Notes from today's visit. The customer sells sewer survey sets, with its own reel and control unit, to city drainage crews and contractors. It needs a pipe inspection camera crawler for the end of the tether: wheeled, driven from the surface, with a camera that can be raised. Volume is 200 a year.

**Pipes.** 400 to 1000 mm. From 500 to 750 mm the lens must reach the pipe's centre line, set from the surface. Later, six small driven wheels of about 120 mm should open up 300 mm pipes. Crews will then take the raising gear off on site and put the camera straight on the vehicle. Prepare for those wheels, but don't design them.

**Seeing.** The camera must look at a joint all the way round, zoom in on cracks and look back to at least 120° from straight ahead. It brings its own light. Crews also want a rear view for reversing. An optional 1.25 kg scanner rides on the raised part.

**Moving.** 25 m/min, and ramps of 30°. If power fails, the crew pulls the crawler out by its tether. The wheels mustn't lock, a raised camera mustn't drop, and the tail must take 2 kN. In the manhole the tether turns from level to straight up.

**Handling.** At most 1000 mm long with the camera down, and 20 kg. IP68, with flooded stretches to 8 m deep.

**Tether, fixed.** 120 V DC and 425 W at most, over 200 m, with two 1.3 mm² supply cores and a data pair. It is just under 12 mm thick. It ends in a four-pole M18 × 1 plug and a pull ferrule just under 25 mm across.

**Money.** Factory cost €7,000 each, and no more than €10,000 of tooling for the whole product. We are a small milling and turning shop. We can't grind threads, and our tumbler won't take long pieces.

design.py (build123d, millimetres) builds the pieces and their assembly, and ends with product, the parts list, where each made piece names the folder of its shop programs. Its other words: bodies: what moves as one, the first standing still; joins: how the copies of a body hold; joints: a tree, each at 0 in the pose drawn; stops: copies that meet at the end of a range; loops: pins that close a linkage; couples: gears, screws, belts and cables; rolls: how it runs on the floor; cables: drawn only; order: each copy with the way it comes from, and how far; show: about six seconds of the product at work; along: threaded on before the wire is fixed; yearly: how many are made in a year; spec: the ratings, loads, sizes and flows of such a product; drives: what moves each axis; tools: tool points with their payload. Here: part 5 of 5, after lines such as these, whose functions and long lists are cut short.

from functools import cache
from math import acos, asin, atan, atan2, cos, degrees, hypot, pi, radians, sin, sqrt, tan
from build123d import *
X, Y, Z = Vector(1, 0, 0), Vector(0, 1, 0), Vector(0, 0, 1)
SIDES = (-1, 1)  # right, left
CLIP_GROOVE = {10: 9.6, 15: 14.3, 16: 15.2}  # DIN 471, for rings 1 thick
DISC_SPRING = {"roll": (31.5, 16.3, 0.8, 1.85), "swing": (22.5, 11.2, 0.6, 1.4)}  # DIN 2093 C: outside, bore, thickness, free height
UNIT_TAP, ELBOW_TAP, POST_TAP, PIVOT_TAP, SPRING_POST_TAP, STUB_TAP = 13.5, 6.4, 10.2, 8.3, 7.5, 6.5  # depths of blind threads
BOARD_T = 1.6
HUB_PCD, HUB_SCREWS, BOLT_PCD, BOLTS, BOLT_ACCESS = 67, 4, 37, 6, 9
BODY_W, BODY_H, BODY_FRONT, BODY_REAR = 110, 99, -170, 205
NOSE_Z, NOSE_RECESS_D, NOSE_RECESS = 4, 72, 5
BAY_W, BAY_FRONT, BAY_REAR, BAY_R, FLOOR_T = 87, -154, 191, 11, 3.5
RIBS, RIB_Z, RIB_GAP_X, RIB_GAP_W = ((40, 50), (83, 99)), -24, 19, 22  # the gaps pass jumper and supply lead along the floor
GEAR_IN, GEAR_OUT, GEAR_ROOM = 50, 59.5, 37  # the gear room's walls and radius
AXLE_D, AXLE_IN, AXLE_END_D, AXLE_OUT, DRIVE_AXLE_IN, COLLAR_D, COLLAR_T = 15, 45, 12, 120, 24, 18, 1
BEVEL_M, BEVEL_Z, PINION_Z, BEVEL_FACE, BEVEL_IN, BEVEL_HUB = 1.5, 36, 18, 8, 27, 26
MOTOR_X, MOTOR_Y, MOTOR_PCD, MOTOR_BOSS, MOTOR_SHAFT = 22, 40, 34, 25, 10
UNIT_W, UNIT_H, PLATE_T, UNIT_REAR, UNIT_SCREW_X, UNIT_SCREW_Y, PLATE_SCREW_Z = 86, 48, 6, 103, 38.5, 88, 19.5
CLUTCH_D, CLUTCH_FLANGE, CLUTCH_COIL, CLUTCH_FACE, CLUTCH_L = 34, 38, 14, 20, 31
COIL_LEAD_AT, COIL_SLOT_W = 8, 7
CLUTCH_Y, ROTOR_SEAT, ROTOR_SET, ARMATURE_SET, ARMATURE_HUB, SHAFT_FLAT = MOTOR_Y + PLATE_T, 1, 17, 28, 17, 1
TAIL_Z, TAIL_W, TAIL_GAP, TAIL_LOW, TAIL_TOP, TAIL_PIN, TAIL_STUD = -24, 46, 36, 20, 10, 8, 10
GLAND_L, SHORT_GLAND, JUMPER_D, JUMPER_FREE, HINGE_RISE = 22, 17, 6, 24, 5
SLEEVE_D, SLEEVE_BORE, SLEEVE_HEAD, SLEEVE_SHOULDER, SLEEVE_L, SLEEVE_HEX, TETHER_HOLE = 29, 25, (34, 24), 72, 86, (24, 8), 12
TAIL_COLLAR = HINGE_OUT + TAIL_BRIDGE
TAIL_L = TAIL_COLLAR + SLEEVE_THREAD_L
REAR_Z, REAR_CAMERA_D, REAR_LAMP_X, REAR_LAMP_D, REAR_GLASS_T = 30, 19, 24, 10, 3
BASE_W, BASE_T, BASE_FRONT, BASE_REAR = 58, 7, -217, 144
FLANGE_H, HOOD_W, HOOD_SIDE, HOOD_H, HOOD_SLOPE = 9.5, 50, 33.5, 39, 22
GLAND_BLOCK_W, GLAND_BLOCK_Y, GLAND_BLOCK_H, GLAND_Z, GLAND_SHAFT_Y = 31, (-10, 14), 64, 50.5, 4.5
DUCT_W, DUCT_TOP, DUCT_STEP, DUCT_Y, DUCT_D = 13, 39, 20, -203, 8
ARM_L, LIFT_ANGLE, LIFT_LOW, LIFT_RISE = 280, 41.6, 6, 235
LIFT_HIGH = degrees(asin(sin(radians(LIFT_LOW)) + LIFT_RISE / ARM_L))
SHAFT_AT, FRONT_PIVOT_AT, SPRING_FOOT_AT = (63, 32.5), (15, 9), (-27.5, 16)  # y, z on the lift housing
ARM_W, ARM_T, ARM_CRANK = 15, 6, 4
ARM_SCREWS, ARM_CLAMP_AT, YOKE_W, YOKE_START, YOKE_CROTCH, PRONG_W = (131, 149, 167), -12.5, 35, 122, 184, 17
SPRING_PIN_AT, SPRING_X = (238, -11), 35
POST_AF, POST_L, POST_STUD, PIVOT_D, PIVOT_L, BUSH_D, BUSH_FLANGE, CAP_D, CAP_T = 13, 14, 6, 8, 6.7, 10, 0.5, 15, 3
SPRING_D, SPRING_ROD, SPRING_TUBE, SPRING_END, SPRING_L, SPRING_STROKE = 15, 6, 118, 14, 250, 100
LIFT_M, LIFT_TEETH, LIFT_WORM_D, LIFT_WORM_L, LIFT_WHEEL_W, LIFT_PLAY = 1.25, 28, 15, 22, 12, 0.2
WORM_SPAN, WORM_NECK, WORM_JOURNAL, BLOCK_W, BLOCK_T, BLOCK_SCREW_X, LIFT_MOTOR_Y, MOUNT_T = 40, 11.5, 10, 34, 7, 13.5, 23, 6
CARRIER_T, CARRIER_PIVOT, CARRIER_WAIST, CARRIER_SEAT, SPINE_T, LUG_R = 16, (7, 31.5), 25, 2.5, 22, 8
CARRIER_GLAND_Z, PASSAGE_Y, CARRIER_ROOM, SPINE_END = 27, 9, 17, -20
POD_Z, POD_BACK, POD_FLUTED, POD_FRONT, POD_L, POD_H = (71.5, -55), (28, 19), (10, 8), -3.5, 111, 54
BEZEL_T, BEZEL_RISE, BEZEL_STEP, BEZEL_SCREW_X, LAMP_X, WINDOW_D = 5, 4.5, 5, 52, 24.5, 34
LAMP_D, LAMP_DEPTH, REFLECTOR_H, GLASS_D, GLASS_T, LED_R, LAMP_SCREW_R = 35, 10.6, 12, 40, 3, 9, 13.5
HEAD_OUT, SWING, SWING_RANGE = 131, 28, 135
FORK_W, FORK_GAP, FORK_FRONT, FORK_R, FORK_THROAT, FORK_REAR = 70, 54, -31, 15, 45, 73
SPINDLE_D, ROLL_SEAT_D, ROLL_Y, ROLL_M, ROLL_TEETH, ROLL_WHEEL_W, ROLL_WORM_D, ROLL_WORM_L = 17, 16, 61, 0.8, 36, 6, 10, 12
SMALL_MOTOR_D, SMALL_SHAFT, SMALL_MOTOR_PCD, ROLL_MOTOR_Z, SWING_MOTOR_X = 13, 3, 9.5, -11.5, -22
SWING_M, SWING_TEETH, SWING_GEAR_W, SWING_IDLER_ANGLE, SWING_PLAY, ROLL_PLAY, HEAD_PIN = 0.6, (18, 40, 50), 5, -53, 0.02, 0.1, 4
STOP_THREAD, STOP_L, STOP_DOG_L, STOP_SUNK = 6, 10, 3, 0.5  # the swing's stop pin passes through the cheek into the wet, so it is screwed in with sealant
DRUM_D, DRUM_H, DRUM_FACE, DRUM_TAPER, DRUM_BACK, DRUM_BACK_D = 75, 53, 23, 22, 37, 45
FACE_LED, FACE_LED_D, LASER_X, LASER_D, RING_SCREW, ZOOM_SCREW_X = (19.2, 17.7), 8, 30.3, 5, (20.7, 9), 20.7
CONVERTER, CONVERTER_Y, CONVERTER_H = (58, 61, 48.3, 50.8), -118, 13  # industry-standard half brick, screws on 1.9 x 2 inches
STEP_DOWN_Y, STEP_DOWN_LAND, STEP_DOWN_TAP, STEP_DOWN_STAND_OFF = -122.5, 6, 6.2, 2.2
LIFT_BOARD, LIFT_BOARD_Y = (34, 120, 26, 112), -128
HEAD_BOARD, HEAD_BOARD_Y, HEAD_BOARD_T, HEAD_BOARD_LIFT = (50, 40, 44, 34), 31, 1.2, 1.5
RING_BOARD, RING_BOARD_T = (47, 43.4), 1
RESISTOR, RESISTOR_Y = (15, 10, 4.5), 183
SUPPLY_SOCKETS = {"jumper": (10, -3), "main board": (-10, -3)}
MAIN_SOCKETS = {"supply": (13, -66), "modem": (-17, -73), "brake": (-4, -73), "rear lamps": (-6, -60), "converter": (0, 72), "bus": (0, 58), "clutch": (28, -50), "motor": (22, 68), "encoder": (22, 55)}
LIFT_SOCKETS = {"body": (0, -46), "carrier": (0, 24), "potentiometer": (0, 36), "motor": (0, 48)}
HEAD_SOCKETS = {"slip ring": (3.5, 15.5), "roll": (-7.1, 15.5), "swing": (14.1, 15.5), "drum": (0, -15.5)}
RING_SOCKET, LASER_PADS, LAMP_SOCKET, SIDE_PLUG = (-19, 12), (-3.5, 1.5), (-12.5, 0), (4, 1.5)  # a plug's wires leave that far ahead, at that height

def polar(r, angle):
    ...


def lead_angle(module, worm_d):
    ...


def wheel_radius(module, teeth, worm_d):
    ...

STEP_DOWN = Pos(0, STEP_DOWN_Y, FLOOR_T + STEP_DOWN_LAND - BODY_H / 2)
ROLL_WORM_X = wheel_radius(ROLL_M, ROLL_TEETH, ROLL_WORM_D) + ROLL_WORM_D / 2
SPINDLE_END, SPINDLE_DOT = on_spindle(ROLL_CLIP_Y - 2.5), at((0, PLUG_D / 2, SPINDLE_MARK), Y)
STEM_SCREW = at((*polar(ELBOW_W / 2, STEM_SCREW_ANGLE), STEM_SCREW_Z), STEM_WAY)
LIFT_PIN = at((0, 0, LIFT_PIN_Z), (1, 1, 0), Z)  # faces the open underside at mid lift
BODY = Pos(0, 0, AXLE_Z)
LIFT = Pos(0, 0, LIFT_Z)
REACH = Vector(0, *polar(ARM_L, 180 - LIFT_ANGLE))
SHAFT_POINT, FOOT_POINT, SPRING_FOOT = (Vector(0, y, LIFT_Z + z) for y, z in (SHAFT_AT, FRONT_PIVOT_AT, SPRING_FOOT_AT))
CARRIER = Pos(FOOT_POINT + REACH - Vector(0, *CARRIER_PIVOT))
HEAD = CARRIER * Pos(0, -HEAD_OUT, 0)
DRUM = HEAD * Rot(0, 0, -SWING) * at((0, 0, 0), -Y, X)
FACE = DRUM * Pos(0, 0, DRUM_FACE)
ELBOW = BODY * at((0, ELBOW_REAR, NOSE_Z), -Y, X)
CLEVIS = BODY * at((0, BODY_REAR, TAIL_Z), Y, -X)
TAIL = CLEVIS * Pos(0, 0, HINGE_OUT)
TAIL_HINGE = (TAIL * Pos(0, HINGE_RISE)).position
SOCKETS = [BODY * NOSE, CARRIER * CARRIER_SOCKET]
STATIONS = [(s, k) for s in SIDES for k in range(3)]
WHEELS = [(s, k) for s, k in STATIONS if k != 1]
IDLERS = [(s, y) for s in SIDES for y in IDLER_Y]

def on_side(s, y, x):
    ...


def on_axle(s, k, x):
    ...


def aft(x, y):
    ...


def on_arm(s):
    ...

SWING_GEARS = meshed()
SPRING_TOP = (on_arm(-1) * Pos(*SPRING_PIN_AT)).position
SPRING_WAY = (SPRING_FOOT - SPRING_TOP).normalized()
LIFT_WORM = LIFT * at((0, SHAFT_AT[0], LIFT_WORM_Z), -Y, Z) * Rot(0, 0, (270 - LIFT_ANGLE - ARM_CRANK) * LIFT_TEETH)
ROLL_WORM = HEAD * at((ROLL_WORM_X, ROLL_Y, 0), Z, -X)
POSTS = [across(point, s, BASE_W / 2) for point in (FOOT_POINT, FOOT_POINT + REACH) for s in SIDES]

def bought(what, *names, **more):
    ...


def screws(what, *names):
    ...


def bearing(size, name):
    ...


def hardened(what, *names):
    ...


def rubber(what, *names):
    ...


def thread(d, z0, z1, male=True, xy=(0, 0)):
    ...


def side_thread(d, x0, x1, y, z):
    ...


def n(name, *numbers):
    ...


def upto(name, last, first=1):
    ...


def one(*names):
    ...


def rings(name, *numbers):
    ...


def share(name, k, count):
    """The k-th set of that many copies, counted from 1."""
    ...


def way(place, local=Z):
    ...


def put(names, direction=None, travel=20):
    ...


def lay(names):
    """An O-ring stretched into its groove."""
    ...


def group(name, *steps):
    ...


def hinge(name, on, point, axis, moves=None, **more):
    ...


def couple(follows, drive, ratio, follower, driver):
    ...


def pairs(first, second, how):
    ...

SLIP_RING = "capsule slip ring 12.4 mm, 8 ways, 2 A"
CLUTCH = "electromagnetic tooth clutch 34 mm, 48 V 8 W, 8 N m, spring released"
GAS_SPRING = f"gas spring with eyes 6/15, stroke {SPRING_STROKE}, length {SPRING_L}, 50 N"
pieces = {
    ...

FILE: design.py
    **bought(CLUTCH, "Clutch armature", material="steel", finish="steel", grams=45, threads=[side_thread(4, ARMATURE_HUB / 2, MOTOR_SHAFT / 2 - SHAFT_FLAT, 0, ARMATURE_SET)]),
    **bought("throated worm wheel module 1.25, 28 teeth, for a 15 mm single-start worm, bore 22, centrifugally cast CuSn12Ni", "Lift wheel", material="phosphor bronze", finish="bronze"),
    **bought("tolerance ring 20.5 x 22 x 10, corrugated spring steel, slips at 28 N m", "Tolerance ring", material="spring steel", finish="steel", grams=1.5, flexible=True),
    **bought("bevel gear module 1.5, 36 teeth, 2:1, bore 15 with keyway, hardened", "Bevel wheel", material="steel C45", finish="blackened steel", grams=115),
    **bought("bevel gear module 1.5, 18 teeth, 2:1, bore 10 with keyway, hardened", "Bevel pinion", material="steel C45", finish="blackened steel", grams=28),
    **bought(GAS_SPRING, "Gas spring tube", material="mild steel S235", finish="black paint", grams=62),
    **bought(GAS_SPRING, "Gas spring rod", material="steel C35", finish="chrome", grams=32),
    **bearing("6802", "Body bearing"), **bearing("6002", "Cover bearing"), **bearing("6900", "Pinion bearing"), **bearing("6801", "Shaft bearing"),
    **bearing("6803", "Roll bearing"), **hardened("thin section ball bearing 6703 ZZ, 17 x 23 x 4", "Swing bearing inner", "Swing bearing outer"),
    **{f"{axis.title()} disc spring": {"bought": f"disc spring DIN 2093 C, {d} x {bore} x {t}, free height {free}", "material": "spring steel", "finish": "blackened steel", "flexible": True}
       for axis, (d, bore, t, free) in DISC_SPRING.items()},
    **bought("spring-energised rotary lip seal 17 x 20 x 2.2, filled PTFE, light stainless spring", "Trunnion seal", material="PTFE", finish="black plastic", flexible=True),
    **hardened("angular contact ball bearing 71800, 10 x 19 x 5, 25 degrees", "Worm bearing inner", "Worm bearing outer"),
    **rubber("rotary shaft seal 15 x 26 x 7, type DC, nbr", "Axle seal"), **rubber("rotary shaft seal 12 x 22 x 7, type DC, nbr", "Shaft seal"), **rubber("rotary shaft seal 20 x 30 x 7, type DC, nbr", "Roll seal"),
    **rubber("O-ring of 1.5 cord, NBR 70", "Lid seal", "Side seal", "Lift seal", "Elbow cover seal", "Bezel seal", "Neck seal", "Cheek seal", "Face seal"),
    **rubber("ORING 37.5x1.5", "Socket seal"), **rubber("ORING 15.5x1.5", "Plug seal"), **rubber("ORING 13x3", "Stem seal"), **rubber("ORING 10.5x1.5", "Duct seal"), **rubber("flat sealing washer 8 x 19 x 1.5, NBR 90", "Valve washer"),
    **rubber("ORING 41.5x1.5", "Flange seal"), **rubber("ORING 14x1", "Foot seal"), **rubber("ORING 36x1.5", "Glass seal"), **rubber("ORING 27x1.5", "Lens seal"), **rubber("ORING 21.5x1.5", "Rear window seal"), **rubber("ORING 12.5x1.5", "Rear LED seal"),
    **bought("parallel key DIN6885 AB 5 x 5 x 8, steel C45", "Gear key", material="steel C45", finish="steel"),
    **bought("parallel key DIN6885 A 5 x 5 x 16, steel C45", "Bevel key", material="steel C45", finish="steel"),
    **bought("parallel key DIN6885 AB 3 x 3 x 14, steel C45", "Pinion key", material="steel C45", finish="steel"),
    **bought("parallel key DIN6885 A 4 x 4 x 20, stainless", "Wheel key", material="stainless steel 304", finish="stainless steel"),
    **{name: {"bought": f"shaft circlip DIN 471 {d} x 1, groove {CLIP_GROOVE[d]} x 1.1", "material": "spring steel", "finish": "blackened steel", "flexible": True}
       for name, d in (("Bevel circlip", AXLE_D), ("Pinion circlip", MOTOR_SHAFT), ("Roll circlip", ROLL_SEAT_D))},
    **hardened("hardened pull dowel 5 m6 x 60, steel, ISO 8735", "Unit dowel"),
    **bought("slotted spring pin ISO 8752 5 x 22, heavy duty, 17.54 kN", "Lift wheel pin", material="spring steel", finish="oiled spring steel"),
    **bought("ISO2338 4x12", "Plate dowel"), **bought("ISO2338 4x14", "Swing idler pin"),
    **screws("ISO2338 2x6", "Trunnion dowel"), **screws("ISO2338 2x10", "Clocking pin"), **screws("ISO2338 3x10", "Base dowel"),
    **bought("set screw with dog point ISO 4028 M6 x 10, stainless", "Swing stop pin", material="stainless steel 304", finish="stainless steel", threads=[thread(STOP_THREAD, 0, STOP_DOG_L - STOP_L)]),
    **bought("acetal thrust washer 12 x 28 x 0.4", "Thrust washer", material="acetal (POM)", finish="black plastic"),
    **screws("large washer ISO7093 M3, 9 x 0.8, stainless", "Spring washer", "Roll worm washer"),
    **bought("nylon cable bush 6 x 7 x 7", "Cable bush", material="PA6", finish="white plastic"),
    **bought("nylon spacer 2.2 x 4 x 1.5", "Head board spacer", material="PA6", finish="white plastic"),
    **screws("ISO4762 M2x4", "Ring board screw"), **screws("ISO4762 M2x5", "Lamp screw", "Zoom screw"), **screws("ISO4762 M2x6", "Head board screw"), **screws("ISO4762 M2x8", "Lift motor screw"),
    **screws("ISO4762 M2x16", "Trunnion screw"), **screws("ISO4762 M2x20", "Drive trunnion screw"),
    **screws("ISO4762 M2.5x5", "Lift board screw"), **screws("ISO4762 M2.5x6", "Elbow cover screw"), **screws("ISO4762 M2.5x8", "Neck screw", "Face screw", "Flange screw"), **screws("ISO4762 M2.5x12", "Cheek screw"),
    **screws("ISO4762 M3x6", "Main board screw", "Spring screw", "Roll worm screw", "Warning screw"), **screws("ISO4762 M3x8", "Rear screw", "Module screw", "Socket screw", "Elbow screw", "Base screw", "Shield screw", "Resistor screw"),
    **screws("ISO4762 M3x10", "Bezel screw", "Duct screw"), **screws("ISO4762 M3x20", "Supply screw"), **screws("ISO4762 M3x25", "Block screw"),
    **screws("ISO4762 M4x8", "Stem screw"), **screws("ISO4762 M4x10", "Lid screw"), **screws("ISO4762 M4x12", "Cover screw"), **screws("ISO4762 M4x14", "Plate screw", "Clamp screw"), **screws("ISO4762 M4x18", "Ear screw", "Arm clamp screw"),
    **screws("ISO4762 M4x22", "Guard screw"), **screws("ISO4762 M4x30", "Hub screw"),
    **screws("ISO4762 M5x14", "Axle screw"), **screws("ISO4762 M5x16", "Wheel bolt", "Clevis screw"), **screws("ISO4762 M5x60", "Unit screw"),
    **screws("ISO10642 M2x6", "Retainer screw", "Head motor screw"), **screws("ISO10642 M2.5x8", "Motor mount screw"), **screws("ISO10642 M3x8", "Bow screw"), **screws("ISO10642 M3x12", "Motor screw", "Swing cap screw"),
    **screws("ISO10642 M4x10", "Pivot screw"), **screws("ISO10642 M4x14", "Yoke screw"), **screws("ISO10642 M5x12", "Arm cap screw"),
    **screws("ISO4026 M2x3", "Hub set screw"), **bought("ISO4026 M4x5", "Clutch set screw", finish="blackened steel"), **screws("ISO7380 M4x4", "Grease plug"), **screws("ISO4026 M8x8", "Passage plug"),
    **bought("submersible cable gland M12 x 1.5 with O-ring, cable 4 to 6.5 mm, IP68", "Jumper gland", material="brass", finish="nickel", grams=16, threads=[thread(12, 0, -6)]),
    **bought("submersible cable gland M16 x 1.5 with O-ring, cable 6 to 10 mm, IP68", "Lift gland", material="brass", finish="nickel", grams=26, threads=[thread(16, 0, -6)]),
    **bought("submersible cable gland M16 x 1.5, short form, with O-ring, cable 6 to 10 mm, IP68", "Carrier gland", material="brass", finish="nickel", grams=21, threads=[thread(16, 0, -6)]),
    **bought("tyre-type fill valve M8 with cap", "Fill valve", material="brass", finish="chrome", grams=14, threads=[thread(8, 0, -5)]),
    **bought("sealing screw plug M10 with captive O-ring", "Screw plug", material="stainless steel 304", finish="stainless steel", grams=9, threads=[thread(10, 0, -5)]),
    **bought("keyed circular connector socket M18 x 1, 4 poles, 15 A, 250 V, IP68", "Tether socket", material="stainless steel 304", finish="stainless steel", grams=38, threads=[thread(18, 0, -10)]),
    **bought("keyed connector insert, 10 sockets, 5 A, with a keyed header behind", "Socket insert", material="PBT-GF30", finish="black plastic", grams=2),
    **bought("keyed connector insert, 10 pins, 5 A", "Plug insert", material="PBT-GF30", finish="black plastic", grams=2),
    **bought(SLIP_RING, "Slip ring", material="PC", finish="black plastic", grams=5), **bought(SLIP_RING, "Slip ring rotor", material="PC", finish="black plastic", grams=1),
    **bought("hollow-shaft potentiometer 10k, bore 12", "Lift potentiometer", "Lift potentiometer rotor", material="PA6", finish="black plastic"),
    **bought("isolated DC converter half brick, 66 to 160 V in, 48 V 10.4 A out, 500 W", "Step-down converter", material="aluminium", finish="black plastic", grams=140),
    **bought("DC converter half brick, 48 V to 24 V, 75 W, output limited to 3.6 A", "Converter", material="aluminium", finish="black plastic", grams=95),
    **bought("thick-film power resistor TO-220, 33 ohm, 50 W", "Brake resistor", material="PPS-GF40", finish="black plastic", grams=2),
    **bought("tether modem with network switch, 24 V 4 W", "Modem", material="aluminium", finish="aluminium", grams=70),
    **bought("zoom camera module 10x, 1920 x 1080, 12 V 3 W", "Zoom camera", material="PC", finish="black plastic", grams=95),
    **bought("bullet camera module 19 mm, 1280 x 720, 12 V 1 W", "Rear camera", material="aluminium", finish="black plastic", grams=14),
    **bought("LED module 10 mm, white, 12 V 1 W", "Rear LED", material="aluminium", finish="aluminium", grams=3),
    **bought("sealed laser module 5 mm, 650 nm, 3 V 1 mW", "Laser", material="brass", finish="brass", grams=1.2),
    **bought("triple LED reflector 35 mm", "Reflector", material="PC", finish="chrome", grams=6),
    **bought("sapphire window 32 x 2", "Lens window", material="glass", finish="clear", grams=6.4),
    **bought("toughened glass disc 40 x 3", "Lamp glass", material="glass", finish="clear"), **bought("glass disc 8 x 2", "LED window", material="glass", finish="clear"),
    **bought("glass disc 27 x 3", "Rear window", material="glass", finish="clear"), **bought("glass disc 18 x 3", "Rear LED window", material="glass", finish="clear"),
    **bought("silica gel cartridge, self-adhesive", "Desiccant", material="ABS", finish="white plastic", grams=15),
}
for host, d, depth, holes in (("Carrier", POST_STUD, POST_TAP, [(s, BASE_W / 2, *CARRIER_PIVOT) for s in SIDES]), ("Lift housing", POST_STUD, POST_TAP, [(s, BASE_W / 2, *FRONT_PIVOT_AT) for s in SIDES]),
                              ("Lift housing", 5, SPRING_POST_TAP, [(s, HOOD_W / 2, *SPRING_FOOT_AT) for s in SIDES])):
    pieces[host].setdefault("threads", []).extend(side_thread(d, s * x, s * (x - depth), y, z) for s, x, y, z in holes)
pieces["Yoke"]["threads"] = [thread(5, s * YOKE_W / 2, s * (YOKE_W / 2 + ARM_T), False, SPRING_PIN_AT) for s in SIDES]

SIDE_NAME = {-1: "right", 1: "left"}
AXLE_NAME = {(s, k): f"{SIDE_NAME[s]} {('front axle', 'middle axle', 'drive')[k]}" for s, k in STATIONS}
AXLE_COPY = dict(zip(STATIONS, [f"{name}-{i}" for i in (1, 2) for name in ("Axle", "Middle axle", "Drive axle")]))
FLANGE_COPIES = [c for i in (1, 2) for c in (f"Wheel flange-{2 * i - 1}", f"Middle flange-{i}", f"Wheel flange-{2 * i}")]
TRUNNION_COPIES = one("Drive trunnion", "Trunnion")
IDLER_NAME = [f"{SIDE_NAME[s]} {'front' if y < 0 else 'rear'} idler" for s, y in IDLERS]

bodies = {
    "frame": one("Body"),
    "tail": one("Tail", "Tether socket", "Tether sleeve") + n("Jumper gland", 2),
    "lift worm": one("Lift worm", "Lift motor shaft") + upto("Worm bearing inner", 2),
    "rear arms": one("Lift shaft", "Lift hub", "Tolerance ring", "Lift wheel", "Lift wheel pin", "Lift potentiometer rotor", "Yoke") + upto("Yoke screw", 6) + n("Pivot bush", 5, 6) + n("Spring washer", 3, 4) + n("Spring screw", 3, 4)
    + [c for name in ("Shaft bearing inner", "Thrust washer", "Rear arm", "Arm clamp screw", "Arm cap", "Arm cap screw", "Long spring post") for c in upto(name, 2)],
    "carrier": one("Carrier", "Carrier gland", "Passage plug", "Top pin", "Spindle", "Slip ring", "Roll spacer", "Spring seat", "Roll disc spring", "Roll wheel", "Roll circlip") + upto("Roll friction plate", 2)
    + n("Pivot post", 3, 4) + upto("Pivot cap", 6, 3) + upto("Pivot screw", 6, 3)
    + [f"{name}-2" for name in ("Socket", "Socket seal", "Clocking pin", "Socket insert", "Plug insert", "Coupling nut", "Plug seal", "Screw plug")] + share("Socket screw", 2, 6)
    + [c for name, count in (("Lamp board", 4), ("Lamp screw", 8), ("Reflector", 4), ("Glass ring", 4), ("Lamp glass", 4), ("Glass seal", 4), ("Bezel seal", 2), ("Bezel", 2), ("Bezel screw", 4), ("Roll bearing inner", 2)) for c in upto(name, count)],
    "fork": one("Fork", "Neck plate", "Neck seal", "Roll seal", "Roll bush", "Retainer", "Slip ring rotor", "Roll motor", "Roll motor mount", "Swing motor", "Swing motor mount", "Swing stop pin", "Head board")
    + n("Fill valve", 3) + n("Valve washer", 3) + n("Screw plug", 3)
    + [c for name, count in (("Neck screw", 4), ("Roll bearing outer", 2), ("Retainer screw", 3), ("Head motor screw", 4), ("Motor mount screw", 2), ("Swing idler pin", 2), ("Swing bearing outer", 2),
                             ("Seal washer", 2), ("Trunnion seal", 2), ("Cheek cover", 2), ("Cheek seal", 2), ("Cheek screw", 14), ("Head board spacer", 4), ("Head board screw", 4)) for c in upto(name, count)],
    "roll worm": one("Roll worm", "Roll motor shaft", "Hub set screw", "Roll worm washer", "Roll worm screw"),
    "swing pinion": one("Swing pinion", "Swing motor shaft") + n("Hub set screw", 2),
    "first swing idler": n("Swing idler", 1),
    "second swing idler": n("Swing idler", 2),
    "drum": one("Drum", "Zoom camera", "Faceplate", "Face seal", "Lens window", "Lens seal", "Lens ring", "Ring board", "Trunnion", "Drive trunnion",
                "Swing gear", "Swing friction plate", "Swing disc spring", "Swing cap", "Swing cap screw")
    + [c for name, count in (("Trunnion dowel", 2), ("Trunnion screw", 3), ("Drive trunnion screw", 3), ("Foot seal", 2), ("Swing bearing inner", 2),
                             ("Zoom screw", 2), ("Face screw", 4), ("LED window", 4), ("Laser", 2), ("Ring board screw", 2)) for c in upto(name, count)],
}
joints = [
    hinge("tail", "frame", TAIL_HINGE, X, range=[0, 90]),
    hinge("lift", "frame", SHAFT_POINT, -X, "rear arms", range=[LIFT_LOW - LIFT_ANGLE, LIFT_HIGH - LIFT_ANGLE]),
    hinge("lift worm", "frame", LIFT_WORM.position, Y),
    hinge("carrier", "rear arms", SHAFT_POINT + REACH, X),
    hinge("head roll", "carrier", HEAD.position, Y, "fork"),
    hinge("roll worm", "fork", ROLL_WORM.position, Z),
    hinge("swing", "fork", HEAD.position, Z, "drum", range=[SWING - SWING_RANGE, SWING + SWING_RANGE]),
    *[hinge(name, "fork", p.position, Z) for name, p in zip(("swing pinion", "first swing idler", "second swing idler"), SWING_GEARS)],
]
couples = [
    couple("lift worm", "lift", LIFT_TEETH, "Lift worm-1", "Lift wheel-1"),
    couple("roll worm", "head roll", -ROLL_TEETH, "Roll worm-1", "Roll wheel-1"),
    couple("second swing idler", "swing", -SWING_TEETH[2] / SWING_TEETH[1], "Swing idler-2", "Swing gear-1"),
    couple("first swing idler", "second swing idler", -1, "Swing idler-1", "Swing idler-2"),
    couple("swing pinion", "first swing idler", -SWING_TEETH[1] / SWING_TEETH[0], "Swing pinion-1", "Swing idler-1"),
]
loops = []
for i, (s, k) in enumerate(STATIONS, 1):
    bodies[AXLE_NAME[s, k]] = [AXLE_COPY[s, k]] + [f"{name}-{i}" for name in ("Axle gear", "Gear key", "Body bearing inner", "Cover bearing inner")]
    joints.append(hinge(AXLE_NAME[s, k], "frame", on_axle(s, k, GEAR_IN).position, X))
for i, station in enumerate(WHEELS, 1):
    bodies[AXLE_NAME[station]] += [f"{name}-{i}" for name in ("Wheel key", "Wheel spacer", "Grease plug", "Axle cap", "Axle screw", "Tyre", "Tyre core", "Inner hub", "Outer hub")]
    bodies[AXLE_NAME[station]] += share("Hub screw", i, HUB_SCREWS) + share("Wheel bolt", i, BOLTS)
for i, (s, y) in enumerate(IDLERS, 1):
    bodies[IDLER_NAME[i - 1]] = n("Idler", i) + n("Idler bush", i)
    joints.append(hinge(IDLER_NAME[i - 1], "frame", on_side(s, y, GEAR_IN).position, X))
for i, s in enumerate(SIDES, 1):
    side = SIDE_NAME[s]
    bodies[f"{side} drive"] += [f"{name}-{i}" for name in ("Bevel wheel", "Bevel key", "Bevel circlip")]
    bodies[f"{side} pinion"] = [f"{name}-{i}" for name in ("Drive motor shaft", "Clutch rotor", "Clutch armature", "Pinion shaft", "Bevel pinion", "Pinion key")]
    bodies[f"{side} pinion"] += [c for name in ("Pinion bearing inner", "Pinion circlip", "Clutch set screw") for c in share(name, i, 2)]
    bodies[f"{side} front arm"] = n("Front arm", i) + n("Pivot bush", i, i + 2)
    bodies[f"{side} spring tube"], bodies[f"{side} spring rod"] = n("Gas spring tube", i), n("Gas spring rod", i)
    joints += [hinge(f"{side} pinion", "frame", aft(s * MOTOR_X, UNIT_REAR).position, Y), hinge(f"{side} front arm", "frame", POSTS[i - 1].position + X * s * (POST_L + ARM_T / 2), -X),
               hinge(f"{side} spring tube", "rear arms", SPRING_TOP + X * s * SPRING_X, X),
               {"name": f"{side} spring rod", "type": "slide", "on": f"{side} spring tube", "moves": f"{side} spring rod", "at": tuple(SPRING_FOOT + X * s * SPRING_X), "axis": tuple(SPRING_WAY),
                "range": [SPRING_L - stroke - (SPRING_FOOT - SPRING_TOP).length for stroke in (SPRING_STROKE, 0)]}]
    loops += [{"between": [f"{side} front arm", "carrier"], "at": tuple(POSTS[i + 1].position + X * s * (POST_L + ARM_T / 2)), "axis": tuple(X)},
              {"between": [f"{side} spring rod", "frame"], "at": tuple(SPRING_FOOT + X * s * SPRING_X), "axis": tuple(X)}]
    row = [(f"{side} drive", f"Axle gear-{3 * i}"), (f"{side} rear idler", f"Idler-{2 * i}"), (f"{side} middle axle", f"Axle gear-{3 * i - 1}"), (f"{side} front idler", f"Idler-{2 * i - 1}"), (f"{side} front axle", f"Axle gear-{3 * i - 2}")]
    couples += [couple(b[0], a[0], -1, b[1], a[1]) for a, b in zip(row, row[1:])]
    couples.append(couple(f"{side} pinion", f"{side} drive", s * BEVEL_Z / PINION_Z, f"Bevel pinion-{i}", f"Bevel wheel-{i}"))

joins = [
    *pairs(upto("Idler pin", 4), one("Body"), "press"), *pairs(upto("Idler bush", 4), upto("Idler", 4), "press"),
    *pairs(upto("Body bearing outer", 6), one("Body"), "press"), *pairs(upto("Cover bearing outer", 6), FLANGE_COPIES, "press"), *pairs(upto("Axle seal", 6), FLANGE_COPIES, "press"),
    *pairs(upto("Pinion bearing outer", 4), one("Clutch housing"), "press"), *pairs(upto("Plate dowel", 2), one("Clutch housing"), "press"), *pairs(upto("Unit dowel", 2), one("Body"), "press"),
    *pairs(upto("Clutch coil", 2), one("Clutch housing"), "glue"), *pairs(upto("Tyre", 4), upto("Tyre core", 4), "overmould"),
    *pairs(one("Rear camera", "Desiccant") + upto("Rear LED", 2), one("Body"), "glue"),
    *pairs(upto("Clocking pin", 2), upto("Socket", 2), "press"), *pairs(upto("Socket insert", 2), upto("Socket", 2), "glue"), *pairs(upto("Plug insert", 2), one("Elbow plug", "Spindle"), "glue"),
    *pairs(upto("Base dowel", 2) + one("Cable bush"), one("Lift base"), "press"), *pairs(upto("Shaft bearing outer", 2) + upto("Shaft seal", 2), one("Lift housing"), "press"), *pairs(upto("Worm bearing outer", 2), upto("Worm block", 2), "press"),
    ["Lift wheel pin-1", "Lift shaft-1", "press"], *pairs(one("Lift wheel", "Lift hub"), one("Tolerance ring"), "press"),
    ["Lift potentiometer-1", "Lift housing-1", "glue"], ["Lift potentiometer rotor-1", "Lift shaft-1", "press"],
    *pairs(upto("Pivot bush", 6), n("Front arm", 1, 2, 1, 2) + n("Yoke", 1, 1), "press"), ["Top pin-1", "Carrier-1", "press"], ["Passage plug-1", "Carrier-1", "glue"],
    ["Slip ring-1", "Spindle-1", "glue"], *pairs(one("Roll seal") + upto("Roll bearing outer", 2), one("Neck plate"), "press"),
    *pairs(upto("Trunnion dowel", 2), one("Drum"), "press"), ["Step-down converter-1", "Supply board-1", "solder"],
    *pairs(upto("Swing idler pin", 2) + one("Roll bush") + upto("Swing bearing outer", 2), one("Fork"), "press"), ["Swing stop pin-1", "Fork-1", "glue"],
    *pairs(upto("LED window", 4) + upto("Laser", 2), one("Faceplate"), "glue"),
]


def side_steps(i, s):
    """One side's gear row, cover, flanges, ear and guard bar."""
    w, row, side = X * s, range(3 * i - 2, 3 * i + 1), SIDE_NAME[s]
    steps = [put(rings("Body bearing", *row), w), put(share("Idler pin", i, 2), w)]
    for k, j in enumerate(row):
        steps += [group(AXLE_NAME[s, k], put(AXLE_COPY[s, k]), put(n("Gear key", j), way(on_axle(s, k, 0), X)), put(n("Axle gear", j), -w, 40)), put("@" + AXLE_NAME[s, k], w, 45)]
    steps += [put(n("Bevel key", i), way(on_axle(s, 2, 0), X), 10), {"put": n("Bevel wheel", i), "path": [tuple(w * -23), (0, 0, 100)]}, {"put": n("Bevel circlip", i), "path": [tuple(w * -10), (0, 0, 80)]}]
    for j in (2 * i - 1, 2 * i):
        steps += [group(f"idler {j}", put(n("Idler", j)), put(n("Idler bush", j), w)), put(f"@idler {j}", w)]
    steps += [put(n("Side seal", i), w, 70), put(n("Side cover", i), w, 70), put(share("Cover screw", i, 8), w), put(n("Flange seal", *row), w, 55)]
    for j in row:
        steps += [group(f"flange {j}", put(FLANGE_COPIES[j - 1]), put(rings("Cover bearing", j), -w, 35), put(n("Axle seal", j), w)), put(f"@flange {j}", w, 70), put(share("Flange screw", j, 6), w)]
    return steps + [put(n("Ear", i), w), put(share("Ear screw", i, 2), w, 25), put(n("Guard bar", i), w), put(share("Guard screw", i, 2), w, 30)]


def socket_steps(i):
    return [put(n("Socket seal", i), -Y), group(f"socket {i}", put(n("Socket", i)), put(n("Clocking pin", i), -Y), put(n("Socket insert", i), -Y, 25)), put(f"@socket {i}", -Y, 40), put(share("Socket screw", i, 6), -Y)]


def wheel_steps(i, s, k):
    w, radial = X * s, way(on_axle(s, k, 0), X)
    return [put(n("Wheel key", i), radial, 10), put(n("Wheel spacer", i), w, 50), put(n("Axle cap", i), w), put(n("Axle screw", i), w, 30), put(n("Grease plug", i), radial, 10),
            group(f"wheel {i}", put(n("Tyre core", i)), put(n("Tyre", i), w, 40), put(n("Inner hub", i), -w), put(n("Outer hub", i), w, 25), put(share("Hub screw", i, HUB_SCREWS), w, 40)),
            put(f"@wheel {i}", w), put(share("Wheel bolt", i, BOLTS), w, 50)]


def both(*names, first=1, inward=False, travel=20):
    """The right copy and the left one, each from its own side."""
    return [put(n(name, first + i), X * (-s if inward else s), travel) for name in names for i, s in enumerate(SIDES)]


SIGHT = Vector(way(DRUM))
order = [
    put("Body-1"), *side_steps(1, -1), *side_steps(2, 1),
    group("step-down", put("Step-down converter-1"), put("Supply board-1", Z)), put("@step-down", Z, 100), put(upto("Supply screw", 4), Z, 30),
    group("pinions", put("Clutch housing-1"), put(rings("Pinion bearing", 1, 3), Y, 30), put(upto("Pinion spacer", 2), Y, 25), put(rings("Pinion bearing", 2, 4), Y), put(upto("Pinion shaft", 2), Y, 45),
          put(n("Pinion circlip", 1, 3), -Y, 40), put(upto("Pinion key", 2), Z), put(upto("Bevel pinion", 2), Y), put(n("Pinion circlip", 2, 4), Y), put(upto("Plate dowel", 2), -Y)),
    group("drive unit", put("Motor plate-1"), *[put(n("Drive motor", i) + n("Drive motor shaft", i), -Y, 30) for i in (1, 2)], put(upto("Motor screw", 8), Y),
          *[put([f"Clutch {part}-{i}" for part in ("coil", "rotor", "armature")], Y, 30) for i in (1, 2)], put(n("Clutch set screw", 1, 3), Z),
          put("@pinions", Y, 40), put(upto("Plate screw", 4), -Y), put(n("Clutch set screw", 2, 4), Z, 25)),
    {"put": ["@drive unit"], "path": [(0, -12, 0), (0, 0, 90)]}, put(upto("Unit dowel", 2), Z, 90), put(upto("Unit screw", 3), Z, 70), put("Gear shield-1", Z, 70), put(upto("Shield screw", 2), Z, 35),
    *socket_steps(1),
    put(one("Rear camera") + upto("Rear LED", 2), Y, 35), put(one("Rear window seal") + upto("Rear LED seal", 2), Y), put(one("Rear window") + upto("Rear LED window", 2), Y), put("Rear bezel-1", Y), put(upto("Rear screw", 4), Y),
    put("Warning plate-1", Y), put(upto("Warning screw", 2), Y),
    put(one("Jumper gland", "Valve washer"), Y), put("Fill valve-1", Y), put("Clevis-1", Y, 25), put(upto("Clevis screw", 4), Y, 60),
    group("tail", put("Tail-1"), put("Tether socket-1", Y), put("Jumper gland-2", -Y, 70)), put("@tail", Y, 40), *both("Tail pin"),
    put("Tether sleeve-1", Y, 40), put("Desiccant-1", Z, 40),
    group("lid", put("Lid-1"), put(one("Main board", "Converter", "Modem", "Brake resistor"), -Z), put(upto("Main board screw", 4) + upto("Module screw", 8) + one("Resistor screw"), -Z)),
    put("Lid seal-1", Z), put("@lid", Z, 30), put(upto("Lid screw", 12), Z),
    group("front worm block", put("Worm block-1"), put(rings("Worm bearing", 1), Y)), group("rear worm block", put("Worm block-2"), put(rings("Worm bearing", 2), -Y)),
    group("lift motor", put("Lift motor mount-1"), put(one("Lift motor", "Lift motor shaft"), -Y, 25), put(upto("Lift motor screw", 2), Y)),
    group("lift drive", put("Lift worm-1"), put("@front worm block", -Y), put("@rear worm block", Y), put("@lift motor", -Y)),
    group("lift wheel", put("Lift hub-1"), put("Tolerance ring-1", X), put("Lift wheel-1", X)),
    group("elbow plug", put("Elbow plug-1"), put("Plug insert-1", Y), put("Coupling nut-1", -Y, 45), lay(one("Plug seal", "Stem seal"))),
    group("elbow", put("Elbow-1"), put("@elbow plug", Y), put("Stem screw-1", way(ELBOW * STEM_SCREW)), put("Elbow cover seal-1", -Y), put("Elbow cover-1", -Y), put(upto("Elbow cover screw", 4), -Y), put("Duct seal-1", Z)),
    group("base plate", put("Lift base-1"), put(upto("Base dowel", 2) + one("Cable bush"), Z), put("@elbow", -Z, 25), put(upto("Duct screw", 2), Z), put("Lift board-1", Z), put(upto("Lift board screw", 4), Z), put("Lift seal-1", Z)),
    group("lift base", put("Lift housing-1"), put(one("Lift potentiometer", "Lift potentiometer rotor"), -Z, 55), put("@lift wheel", -Z, 60), put("Lift shaft-1", -X, 90), put("Lift wheel pin-1", way(on_arm(-1) * LIFT_PIN, -Z), 50),
          *[put(rings("Shaft bearing", i), X * s, 30) for i, s in enumerate(SIDES, 1)], *both("Shaft seal", travel=25), put("@lift drive", -Z, 30), put(upto("Block screw", 6), -Z, 35),
          put("@base plate", -Z), put(upto("Base screw", 14), -Z), put(upto("Elbow screw", 4), -Y),
          put("Lift gland-1", -Y), put("Screw plug-1", Z), put("Valve washer-2", -X), put("Fill valve-2", -X), *both("Pivot post", "Spring post")),
    put("@lift base", -Y, 25), put("Lift clamp-1", Z), put(upto("Clamp screw", 2), Z),
    *[group(f"bezel {i}", put(n("Bezel", i)), *[put(share(name, i, 2), Y) for name in ("Glass seal", "Lamp glass", "Glass ring")]) for i in (1, 2)],
    group("carrier", put("Carrier-1"), *socket_steps(2), put(upto("Lamp board", 4), -Y), put(upto("Lamp screw", 8), -Y), put(upto("Reflector", 4), -Y), put(upto("Bezel seal", 2), -Y),
          put("@bezel 1", -Y), put("@bezel 2", -Y), put(upto("Bezel screw", 4), -Y), put("Screw plug-2", Z), put("Passage plug-1", -Z), put("Carrier gland-1", Y), *both("Pivot post", first=3)),
    group("yoke", put("Yoke-1"), *both("Pivot bush", first=5, inward=True, travel=10), *both("Long spring post")),
    group("upper linkage", put("@carrier"), put("@yoke", Y, 30), put("Top pin-1", X, 55), *both("Pivot cap", "Pivot screw", first=5)),
    *both("Thrust washer", "Rear arm", "Arm cap", "Arm cap screw"), *[put(n("Arm clamp screw", i), way(on_arm(s), Y), 25) for i, s in enumerate(SIDES, 1)],
    put("@upper linkage", way(on_arm(-1), X), 60), put(share("Yoke screw", 1, 3), -X), put(share("Yoke screw", 2, 3), X),
    *[step for i, s in enumerate(SIDES, 1) for step in (
        put(n("Gas spring tube", i) + n("Gas spring rod", i), X * s), put(n("Spring washer", i, i + 2), X * s), put(n("Spring screw", i, i + 2), X * s),
        group(f"front arm {i}", put(n("Front arm", i)), put(n("Pivot bush", i, i + 2), -X * s)), put(f"@front arm {i}", X * s), put(n("Pivot cap", i, i + 2), X * s), put(n("Pivot screw", i, i + 2), X * s))],
    group("faceplate", put("Faceplate-1"), put(upto("Laser", 2), -SIGHT), put(upto("LED window", 4) + one("Lens seal"), SIGHT), put("Lens window-1", SIGHT), put("Lens ring-1", SIGHT),
          put("Ring board-1", -SIGHT), put(upto("Ring board screw", 2), -SIGHT)),
    *[group(f"trunnion {i}", put(TRUNNION_COPIES[i - 1]), put(n("Foot seal", i), -w)) for i, w in ((1, Z), (2, -Z))],
    group("drum", put("Drum-1"), put("Trunnion dowel-1", Z), put("Trunnion dowel-2", -Z)),
    group("neck", put("Neck plate-1"), put(rings("Roll bearing", 2), -Y), put("Roll spacer-1", -Y), put(rings("Roll bearing", 1), -Y), put("Retainer-1", -Y), put(upto("Retainer screw", 3), -Y), put("Roll seal-1", Y)),
    group("roll joint", put("Spindle-1"), put("Plug insert-2", Y), lay(n("Plug seal", 2)), put("Coupling nut-2", -Y, 80), put("@neck", -Y, 50),
          *[put(name, -Y) for name in ("Spring seat-1", "Roll disc spring-1", "Roll friction plate-2", "Roll wheel-1", "Roll friction plate-1", "Roll circlip-1")], put(one("Slip ring", "Slip ring rotor"), -Y, 25)),
    # The worm's set screw is made tight from behind, once its bush has set the worm's place
    group("roll motor", put("Roll motor mount-1"), put(one("Roll motor", "Roll motor shaft"), -Z, 40), put(n("Head motor screw", 1, 2), Z), put("Roll worm-1", Z), put("Hub set screw-1", Y)),
    group("swing motor", put(one("Swing motor", "Swing motor shaft")), put("Swing motor mount-1", Z), put(n("Head motor screw", 3, 4), Z), put("Swing pinion-1", Z), put("Hub set screw-2", way(SWING_GEARS[0], X))),
    group("head", put("Fork-1"), put("@drum", -Y, 90), *[step for i, w in ((1, Z), (2, -Z)) for step in (put(n("Trunnion seal", i), w), put(n("Seal washer", i), w), put(rings("Swing bearing", i), w), put(f"@trunnion {i}", w, 25))],
          put(upto("Trunnion screw", 3), -Z, 25), put(upto("Drive trunnion screw", 3), Z, 25),
          # The camera's lead goes through the lower trunnion while the drum is still open
          put("Zoom camera-1", SIGHT, 70), put(upto("Zoom screw", 2), SIGHT), put("Face seal-1", SIGHT), put("@faceplate", SIGHT, 30), put(upto("Face screw", 4), SIGHT),
          put(one("Swing stop pin") + upto("Swing idler pin", 2), Z), put("Roll bush-1", Z, 30), put("@swing motor", Z, 50), put("Motor mount screw-2", Z),
          put("@roll motor", -Z, 80), put("Motor mount screw-1", -Z), put("Roll worm washer-1", Z), put("Roll worm screw-1", Z),
          *[put(name, Z) for name in one("Swing gear", "Swing friction plate", "Swing disc spring", "Swing cap", "Swing cap screw") + upto("Swing idler", 2)], put("Neck seal-1", Y),
          {"put": ["@roll joint"], "from": tuple(Y), "travel": 30, "lead": 2 * pi * wheel_radius(ROLL_M, ROLL_TEETH, ROLL_WORM_D) / tan(radians(lead_angle(ROLL_M, ROLL_WORM_D))), "at": tuple(HEAD.position)},
          put(upto("Neck screw", 4), Y), put(upto("Head board spacer", 4), -Z), put("Head board-1", -Z), put(upto("Head board screw", 4), -Z),
          *[step for i, w in ((1, Z), (2, -Z)) for step in (put(n("Cheek seal", i), w), put(n("Cheek cover", i), w), put(share("Cheek screw", i, 7), w))], put("Valve washer-3", -X), put(n("Fill valve", 3) + n("Screw plug", 3), -X)),
    put("@head", -Y, 30), put("Guard bow-1", Z), put(upto("Bow screw", 4), Z),
    *[step for i, station in enumerate(WHEELS, 1) for step in wheel_steps(i, *station)],
]


def spot(place, *local):
    return (place * Pos(*local)).position

def cable(d, finish, *points):
    """points: body, place, and the way it runs there."""
    return {"d": d, "finish": finish, "through": [[body, tuple(Vector(point)), tuple(Vector(heading).normalized())] for body, point, heading in points]}


def lead(d, body, place, *local):
    """A hidden lead through points of one body."""
    p = [spot(place, *point) for point in local]
    legs = [(b - a).normalized() for a, b in zip(p, p[1:])]
    return cable(d, "black plastic", *[(body, point, a + b) for point, a, b in zip(p, legs[:1] + legs, legs + legs[-1:])])


def to_main(name, s=1, side=1):
    """The last points of a lead that comes to the main board from aft (side 1) or from the nose (-1)."""
    x, y = MAIN_SOCKETS[name]
    return [(s * x, 10 * side - y, 29), (s * x, -y, 38), (s * x, -y, 40)]


def to_lift(name, side=1):
    x, y = LIFT_SOCKETS[name][0], LIFT_BOARD_Y + LIFT_SOCKETS[name][1]
    return [(x, y + 10 * side, 20), (x, y, 10), (x, y, 7)]


def to_head(name):
    """The last points of a lead that comes to the head board from the side."""
    x, y = HEAD_SOCKETS[name]
    return [(-x, HEAD_BOARD_Y + y + out_by * y / abs(y), -FORK_W / 2 - HEAD_BOARD_LIFT - HEAD_BOARD_T - SIDE_PLUG[1]) for out_by in (SIDE_PLUG[0] + 1, SIDE_PLUG[0])]


def along_floor(name):
    """From a socket of the supply board aft, under a motor and through the ribs."""
    x, y = SUPPLY_SOCKETS[name]
    gap = RIB_GAP_X * x / abs(x)
    return [((x, STEP_DOWN_Y + y + 8, PLUG_Z), Y), ((x, STEP_DOWN_Y + 30, PLUG_Z), Y), ((gap, -30, ON_FLOOR), Y), ((gap, RIBS[1][1] + 20, ON_FLOOR), Y)]


# Supply rails
#   120 V, 6 A    from the reel, isolated and watched for earth faults there, by tether socket and the jumper's two 1.3 mm2 cores to the supply
#                 board's 8 A fuse; the stop button is on the reel's control unit and drops this rail, which stops all five drives and
#                 lets the clutches go. With 1.3 mm2 cores and the full 425 W, 104 V arrive over 150 m of tether (4.1 A) and 75 V over 300 m (5.7 A)
#   48 V, 10 A    from the step-down on the body's floor, which works from 66 V, by the supply lead and the main board's 10 A fuse;
#                 five polymer capacitors there are rated 2 A rms each at 20 kHz, for the wheel bridges' 3.1 A of ripple in all
#                 peak draw 8.2 A: wheel motors 6, converter 1.5 (3 A fuse), clutches and 12 V regulator 0.7 (1.5 A fuse)
#                 from 53 V a chopper burns what the motors brake back in the resistor under the lid; behind the clamp all parts bear 100 V
#   24 V, 2.7 A   from the converter, which limits at 3.6 A: modem, and by the 5 A nose socket and the lift board's 3 A fuse the lift motor;
#                 the head and each lamp pod have a core and a 1 A fuse of their own, for the slip ring and the 1 A plugs
#   12 V, 1 A     from the main board's step-down regulator: rear camera, rear LEDs, gate drivers;  12 V, 1.5 A from the head board's: head motors, zoom camera, ring LEDs
#   3.3 V, 0.2 A  from a step-down regulator on each board: controller, bus driver, sensors, encoders, potentiometer
# Drivers and inputs
#   drive motors, 3 A peak   main board, a full bridge each, which a comparator limits to 3.1 A, by the motor leads; encoders to its controller by the encoder leads
#   clutches, 0.17 A         main board, a low-side switch each, by the clutch leads
# rear LEDs, rear camera   main board, the LEDs by a switch
#   lift motor, 0.6 A peak   lift board's bridge, with its encoder in the same lead; potentiometer to an analogue input
#   lamps, 2 x 0.7 A         lift board, a dimmer for each pod, through the blue tube; a link puts the two boards of a pod in series
#   roll and swing motors    head board's double bridge, 0.3 A and 0.19 A peak, with their encoders; fed through the slip ring; at the start and after
#                            a slip, roll finds its home by the tilt sensor, and swing against its stop pin at half voltage
# zoom camera, ring LEDs, lasers   head board, through the lower trunnion
# Each lead to the lid is cut 120 longer than its way, so that the lid can lie beside the body while it is plugged; the slack is tied down
# in the gear shield's trough or on the motors, and is drawn for the clutch leads only
SUPPLY_X, SUPPLY_Y = MAIN_SOCKETS["supply"]
ON_FLOOR, PLUG_Z = FLOOR_T + JUMPER_D / 2 + 0.5 - BODY_H / 2, STEP_DOWN.position.Z + CONVERTER_H + BOARD_T + 4.5
BRAKE_X = MAIN_SOCKETS["brake"][0]
PAD_X, PAD_Y, PAD_Z = LAMP_X + LAMP_SOCKET[0] - SIDE_PLUG[0], POD_FRONT + LAMP_DEPTH + SIDE_PLUG[1], 0.6
cables = [
    # The jumper is cut 1.5 longer than it is drawn between its glands, and bends at R20 or more
    cable(JUMPER_D, "black rubber", *[("frame", spot(BODY, *point), heading) for point, heading in along_floor("jumper")], ("frame", spot(BODY, 0, BAY_REAR - 4, TAIL_Z), Y),
          ("frame", spot(CLEVIS, 0, 0, GLAND_L), Y), ("tail", spot(TAIL, 0, 0, JUMPER_FREE), Y), ("tail", spot(TAIL, 0, 0, TAIL_L - 10), Y)),
    # The supply lead takes 48 V and the data pair on from the supply board, pin for pin
    cable(5, "black rubber", *[("frame", spot(BODY, *point), heading) for point, heading in (
        *along_floor("main board"), ((-12, 150, -36), (0.3, 1, 0.55)), ((-3, BAY_REAR - 21, -4), (0.2, 0, 1)), ((4, BAY_REAR - 46, 22), (0.3, -1, 0.1)),
        ((SUPPLY_X, 116, 26), (0, -1, 0.3)), ((SUPPLY_X, 96, 32), (0, -1, 0.35)), ((SUPPLY_X, 9 - SUPPLY_Y, 40), (0, -1, 0.2)))]),
    lead(2, "frame", BODY, (-RESISTOR[0] / 2, RESISTOR_Y, 47), (-10, RESISTOR_Y - 1, 46.5), (-13, 172, 42), (-12, 156, 33), (BRAKE_X, 135, 31.5), (BRAKE_X, 95, 31.5), *to_main("brake")[1:]),
    lead(3, "frame", BODY, (0, -104, 34.5), (0, -103, 32), (0, -92, 25), *to_main("converter", side=-1)),
    lead(2.5, "frame", BODY, (-15, 108, 35.5), (-15, 107, 33), (-15, 98, 28.5), *to_main("modem")),
    lead(2, "frame", BODY, (0, 178, REAR_Z), (0, 168, REAR_Z - 1), (0, 146, 27.5), (0, 138, 33), (0, 137, 35.5)),
    lead(1.5, "frame", BODY, (3.5, 178, REAR_Z + 2), (3.5, 168, REAR_Z + 2), (3, 90, 32), *[(x + 3, y, z) for x, y, z in to_main("rear lamps")]),
    lead(2, "frame", BODY, (-8, -104, 34.5), (-8, -103, 32), (-8, -94, 25), (-7, 0, 24), (-8, 40, 27.5), (-8, 92, 29.5), (-8, 112, 29.5), (-8, 121, 33), (-8, 122, 35.5)),
    lead(2.5, "frame", BODY, (7, 122, 35.5), (7, 121, 33), (7, 112, 29.5), (7, 92, 29.5), (7, 40, 27.5), (5, 0, 22), (4, -100, 20), (3, -135, 6), (3, -148, NOSE_Z), (3, -153, NOSE_Z)),
    lead(4, "frame", BODY, (-2, -130, 34.5), (-2, -130, 22), (-2, -143, 7.5), (-2, -152, 6)),
    lead(1.5, "frame", BODY, (-2, -153, 1), (-2, -140, 2), (-1, -100, 17), (0, -80, 21), *to_main("bus", side=-1)),
    *[wire for s in SIDES for wire in (
        lead(3, "frame", BODY, (s * 26, -104, 4), (s * 26, -109, 4), (s * 28, -119, 15), (s * 28, -108, 26), (s * 26, -92, 26), *to_main("motor", s, -1)),
        lead(2, "frame", BODY, (s * 18, -104, 8), (s * 18, -108, 8), (s * 17, -115, 16), (s * 16, -106, 24), (s * 16, -85, 25), *to_main("encoder", s, -1)),
        lead(2, "frame", BODY, (s * MOTOR_X, CLUTCH_Y + COIL_LEAD_AT, CLUTCH_D / 2), (s * MOTOR_X, CLUTCH_Y + 7, 24), (s * MOTOR_X, 42, 30), (s * MOTOR_X, -10, 30), (s * 29, -18, 30), (s * 36, -10, 30),
             (s * 35, 25, 30), *to_main("clutch", s, -1)),
        *[lead(1.2, "frame", BODY, (s * REAR_LAMP_X + u, 188, REAR_Z), (s * REAR_LAMP_X + u, 180, REAR_Z), (s * 19 + u, 155, 32), (s * 19 + u, 105, 33), (s * 6 + u, 82, 32),
               *[(x + u, y, z) for x, y, z in to_main("rear lamps")]) for u in SIDES])],
    lead(3, "frame", LIFT, (0, -169, -60), (0, -196, -61), (0, -208, -61), (0, -217, -52), (0, -214, -39), (0, -205, -27), (0, DUCT_Y, -15), (0, DUCT_Y, 1), (0, -194, 11.5), *to_lift("body", -1)),
    lead(2.5, "frame", LIFT, (0, LIFT_MOTOR_Y - 84, 12), (0, LIFT_MOTOR_Y - 86, 13), *to_lift("motor")),
    lead(2.5, "frame", LIFT, (12, SHAFT_AT[0] - 12, 28), (10.5, 47.5, 24), (6.5, 44.5, 22), (4, 38, 22.5), (4, 15, 25), (5, -50, 25), *to_lift("potentiometer")),
    lead(3, "frame", LIFT, (0, GLAND_BLOCK_Y[0] + 4, GLAND_Z + 2), (0, -3, GLAND_Z + 2), (0, 6.5, 43), (0, 6.5, 35), (0, -4, 25), (-3, -60, 28), *to_lift("carrier")),
    # The blue conduit is polyurethane tube 10 x 6.5, which may bend to R27; ten fine-stranded leads, none over 2 across, lie loose in it, and
    # their keyed plugs go end first through the glands' holes and the carrier's passages. It is cut 275 long between its glands, for the lift's
    # full height; with the lift down it stands in one free bow through the yoke's notch. Its slack arches between the yoke's prongs
    cable(10, "#0a78e6 plastic", ("frame", spot(LIFT, 0, GLAND_BLOCK_Y[0] + 4, GLAND_Z), -Y), ("frame", spot(LIFT, 0, GLAND_BLOCK_Y[0] - 22, GLAND_Z), -Y), ("rear arms", spot(LIFT, 0, -75, 96), (0, -0.05, 1)),
          ("rear arms", spot(LIFT, 1, -76, 139), (0.05, 0, 1)), ("rear arms", spot(LIFT, 6, -76, 184), (0.15, 0, 1)),
          ("rear arms", spot(LIFT, 9, -109, 218), (-0.05, -1, 0)), ("carrier", spot(LIFT, 4, -136, 204), (-0.2, -0.6, -0.8)),
          ("carrier", spot(CARRIER, 0, SPINE_T + SHORT_GLAND, CARRIER_GLAND_Z), -Y), ("carrier", spot(CARRIER, 0, SPINE_T - 4, CARRIER_GLAND_Z), -Y)),
    lead(2, "carrier", CARRIER, (0, SPINE_T - 3, CARRIER_GLAND_Z - 1), (0, SPINE_T - 6, CARRIER_GLAND_Z - 1), (0, 10.8, 20), (0, 13.2, 15), (0, 16, 10), (0, 15.5, 3)),
    *[wire for s in SIDES for wire in (
        lead(1.2, "carrier", CARRIER, (s, SPINE_T - 4, CARRIER_GLAND_Z + 2), (s, 14, CARRIER_GLAND_Z + 2), (s, 9, CARRIER_GLAND_Z + 7), (s, 9, 66), (s * 4.5, PAD_Y, POD_Z[0] - PAD_Z - 0.3), (s * PAD_X, PAD_Y, POD_Z[0] - PAD_Z)),
        lead(1.2, "carrier", CARRIER, (s * 3, SPINE_T - 4, CARRIER_GLAND_Z), (s * 3, 13, CARRIER_GLAND_Z - 1), (s * 2.5, 9, 20), *[(s * u, 9, v) for u, v in (polar(15.3, a) for a in (70, 35, 0, -35, -70))], (s, 8.5, -22), (s, 8.5, -49),
             (s * 4.5, PAD_Y, POD_Z[1] + PAD_Z + 0.3), (s * PAD_X, PAD_Y, POD_Z[1] + PAD_Z)))],
    *[lead(1.2, "carrier", CARRIER, *[(s * PAD_X, PAD_Y, z + side * PAD_Z) for s in SIDES]) for z, side in zip(POD_Z, (1, -1))],
    lead(3, "carrier", SOCKETS[1], (0, 0, 3.5), (0, 0, SPINDLE_END - 20)),
    lead(2, "fork", HEAD, (0, 52.7, -4.5), (-1, 53, -12), (-3, 58, -21), (-3, 59.5, -32), (-3.3, 57, -37.6), *to_head("slip ring")),
    lead(2, "fork", HEAD, (SWING_MOTOR_X + 2, 58, -7), (SWING_MOTOR_X + 3, 57, -9), (-12, 54, -11.2), (-6.5, 55.5, -13.5), (-5.5, 60, -21), (-6, 61, -34), (-10.5, 58.5, -39), *to_head("swing")),
    *[lead(1.2, "fork", HEAD, (ROLL_WORM_X - SMALL_MOTOR_D / 2, ROLL_Y, u - 40), (8 - u, 58, u - 39.5), *[(x - u, y, z) for x, y, z in to_head("roll")]) for u in (-0.6, 0.6)],
    *[cable(1.2, "black plastic", ("fork", spot(HEAD, *to_head("drum")[1]) + X * u, -Y), ("fork", spot(HEAD, u, 4.5, -41.5), -Y), ("drum", spot(HEAD, u, -0.5, -36.5), Z),
            ("drum", spot(DRUM, u, -23, 0.5), Z), ("drum", spot(DRUM, u, -17.8, -4.5), -SIGHT), ("drum", spot(DRUM, u, -16.6, -22), -SIGHT)) for u in (-0.7, 0.7)],
    *[lead(0.8, "drum", DRUM, (-3, u - 16.5, -22), (-9, u - 17.3, -10), (-16.6, u - 12.5, 4), (-16.6, u - 9, 15), (-18, u - 4, 20.3),
           (RING_SOCKET[0] + u, RING_SOCKET[1] - SIDE_PLUG[0], DRUM_FACE - RING_BOARD_T - SIDE_PLUG[1])) for u in (-0.5, 0.5)],
    *[lead(0.8, "drum", FACE, (s * LASER_X, u, -5.8), (s * 26.5, u, -5), (s * 22.5, 0.7 * y, -2.8), (s * RING_SCREW[0], y, -1.2)) for s in SIDES for u, y in zip(SIDES, LASER_PADS)],
]

product = {
    "name": "Pipe inspection camera crawler",
    "yearly": 200,
    "pieces": pieces,
    "bodies": bodies,
    "joins": joins,
    "joints": joints,
    "loops": loops,
    "couples": couples,
    "stops": [{"joint": "tail", "at": angle, "between": ["Tail-1", "Clevis-1"]} for angle in (0, 90)],
    "drives": [
        *[{"joint": f"{SIDE_NAME[s]} drive", "by": n("Drive motor", i) + n("Drive motor shaft", i), "rated": 12, "peak": 15, "speed": 300} for i, s in enumerate(SIDES, 1)],
        {"joint": "lift", "by": one("Lift motor", "Lift motor shaft"), "rated": 15, "peak": 22, "speed": 6},
        {"joint": "head roll", "by": one("Roll motor", "Roll motor shaft"), "rated": 0.65, "peak": 0.9, "speed": 40},
        {"joint": "swing", "by": one("Swing motor", "Swing motor shaft"), "rated": 0.45, "peak": 0.7, "speed": 35},
    ],
    # The optional lidar or panoramic head has no mount here; its mass is taken on top of the carrier
    "tools": [{"on": "Carrier-1", "at": tuple(spot(CARRIER, 0, PASSAGE_Y, POD_Z[0] + POD_H / 2)), "payload_kg": 1.25}],
    "rolls": {"along": tuple(-Y), "wheels": [[AXLE_NAME[station], f"Tyre-{i}"] for i, station in enumerate(WHEELS, 1)]},
    "cables": cables,
    "order": order,
    "show": [
        {"move": {"lift": LIFT_LOW - LIFT_ANGLE, "swing": SWING}, "seconds": 1.2},
        {"light": True, "seconds": 0.3},
        {"move": {"roll": 320}, "seconds": 1.5},
        {"move": {"lift": LIFT_HIGH - LIFT_ANGLE}, "seconds": 1.2},
        {"move": {"swing": SWING + 90}, "seconds": 0.8},
        {"move": {"head roll": 360}, "seconds": 1.5},
    ],
    "spec": {"grams": 20000, "volts": 120, "watts": 425, "ip": 68, "loads": [{"on": "Tether sleeve-1", "newtons": 2000, "way": tuple(Y), "at": tuple(spot(TAIL, 0, 0, TAIL_COLLAR + SLEEVE_SHOULDER))}]},
}
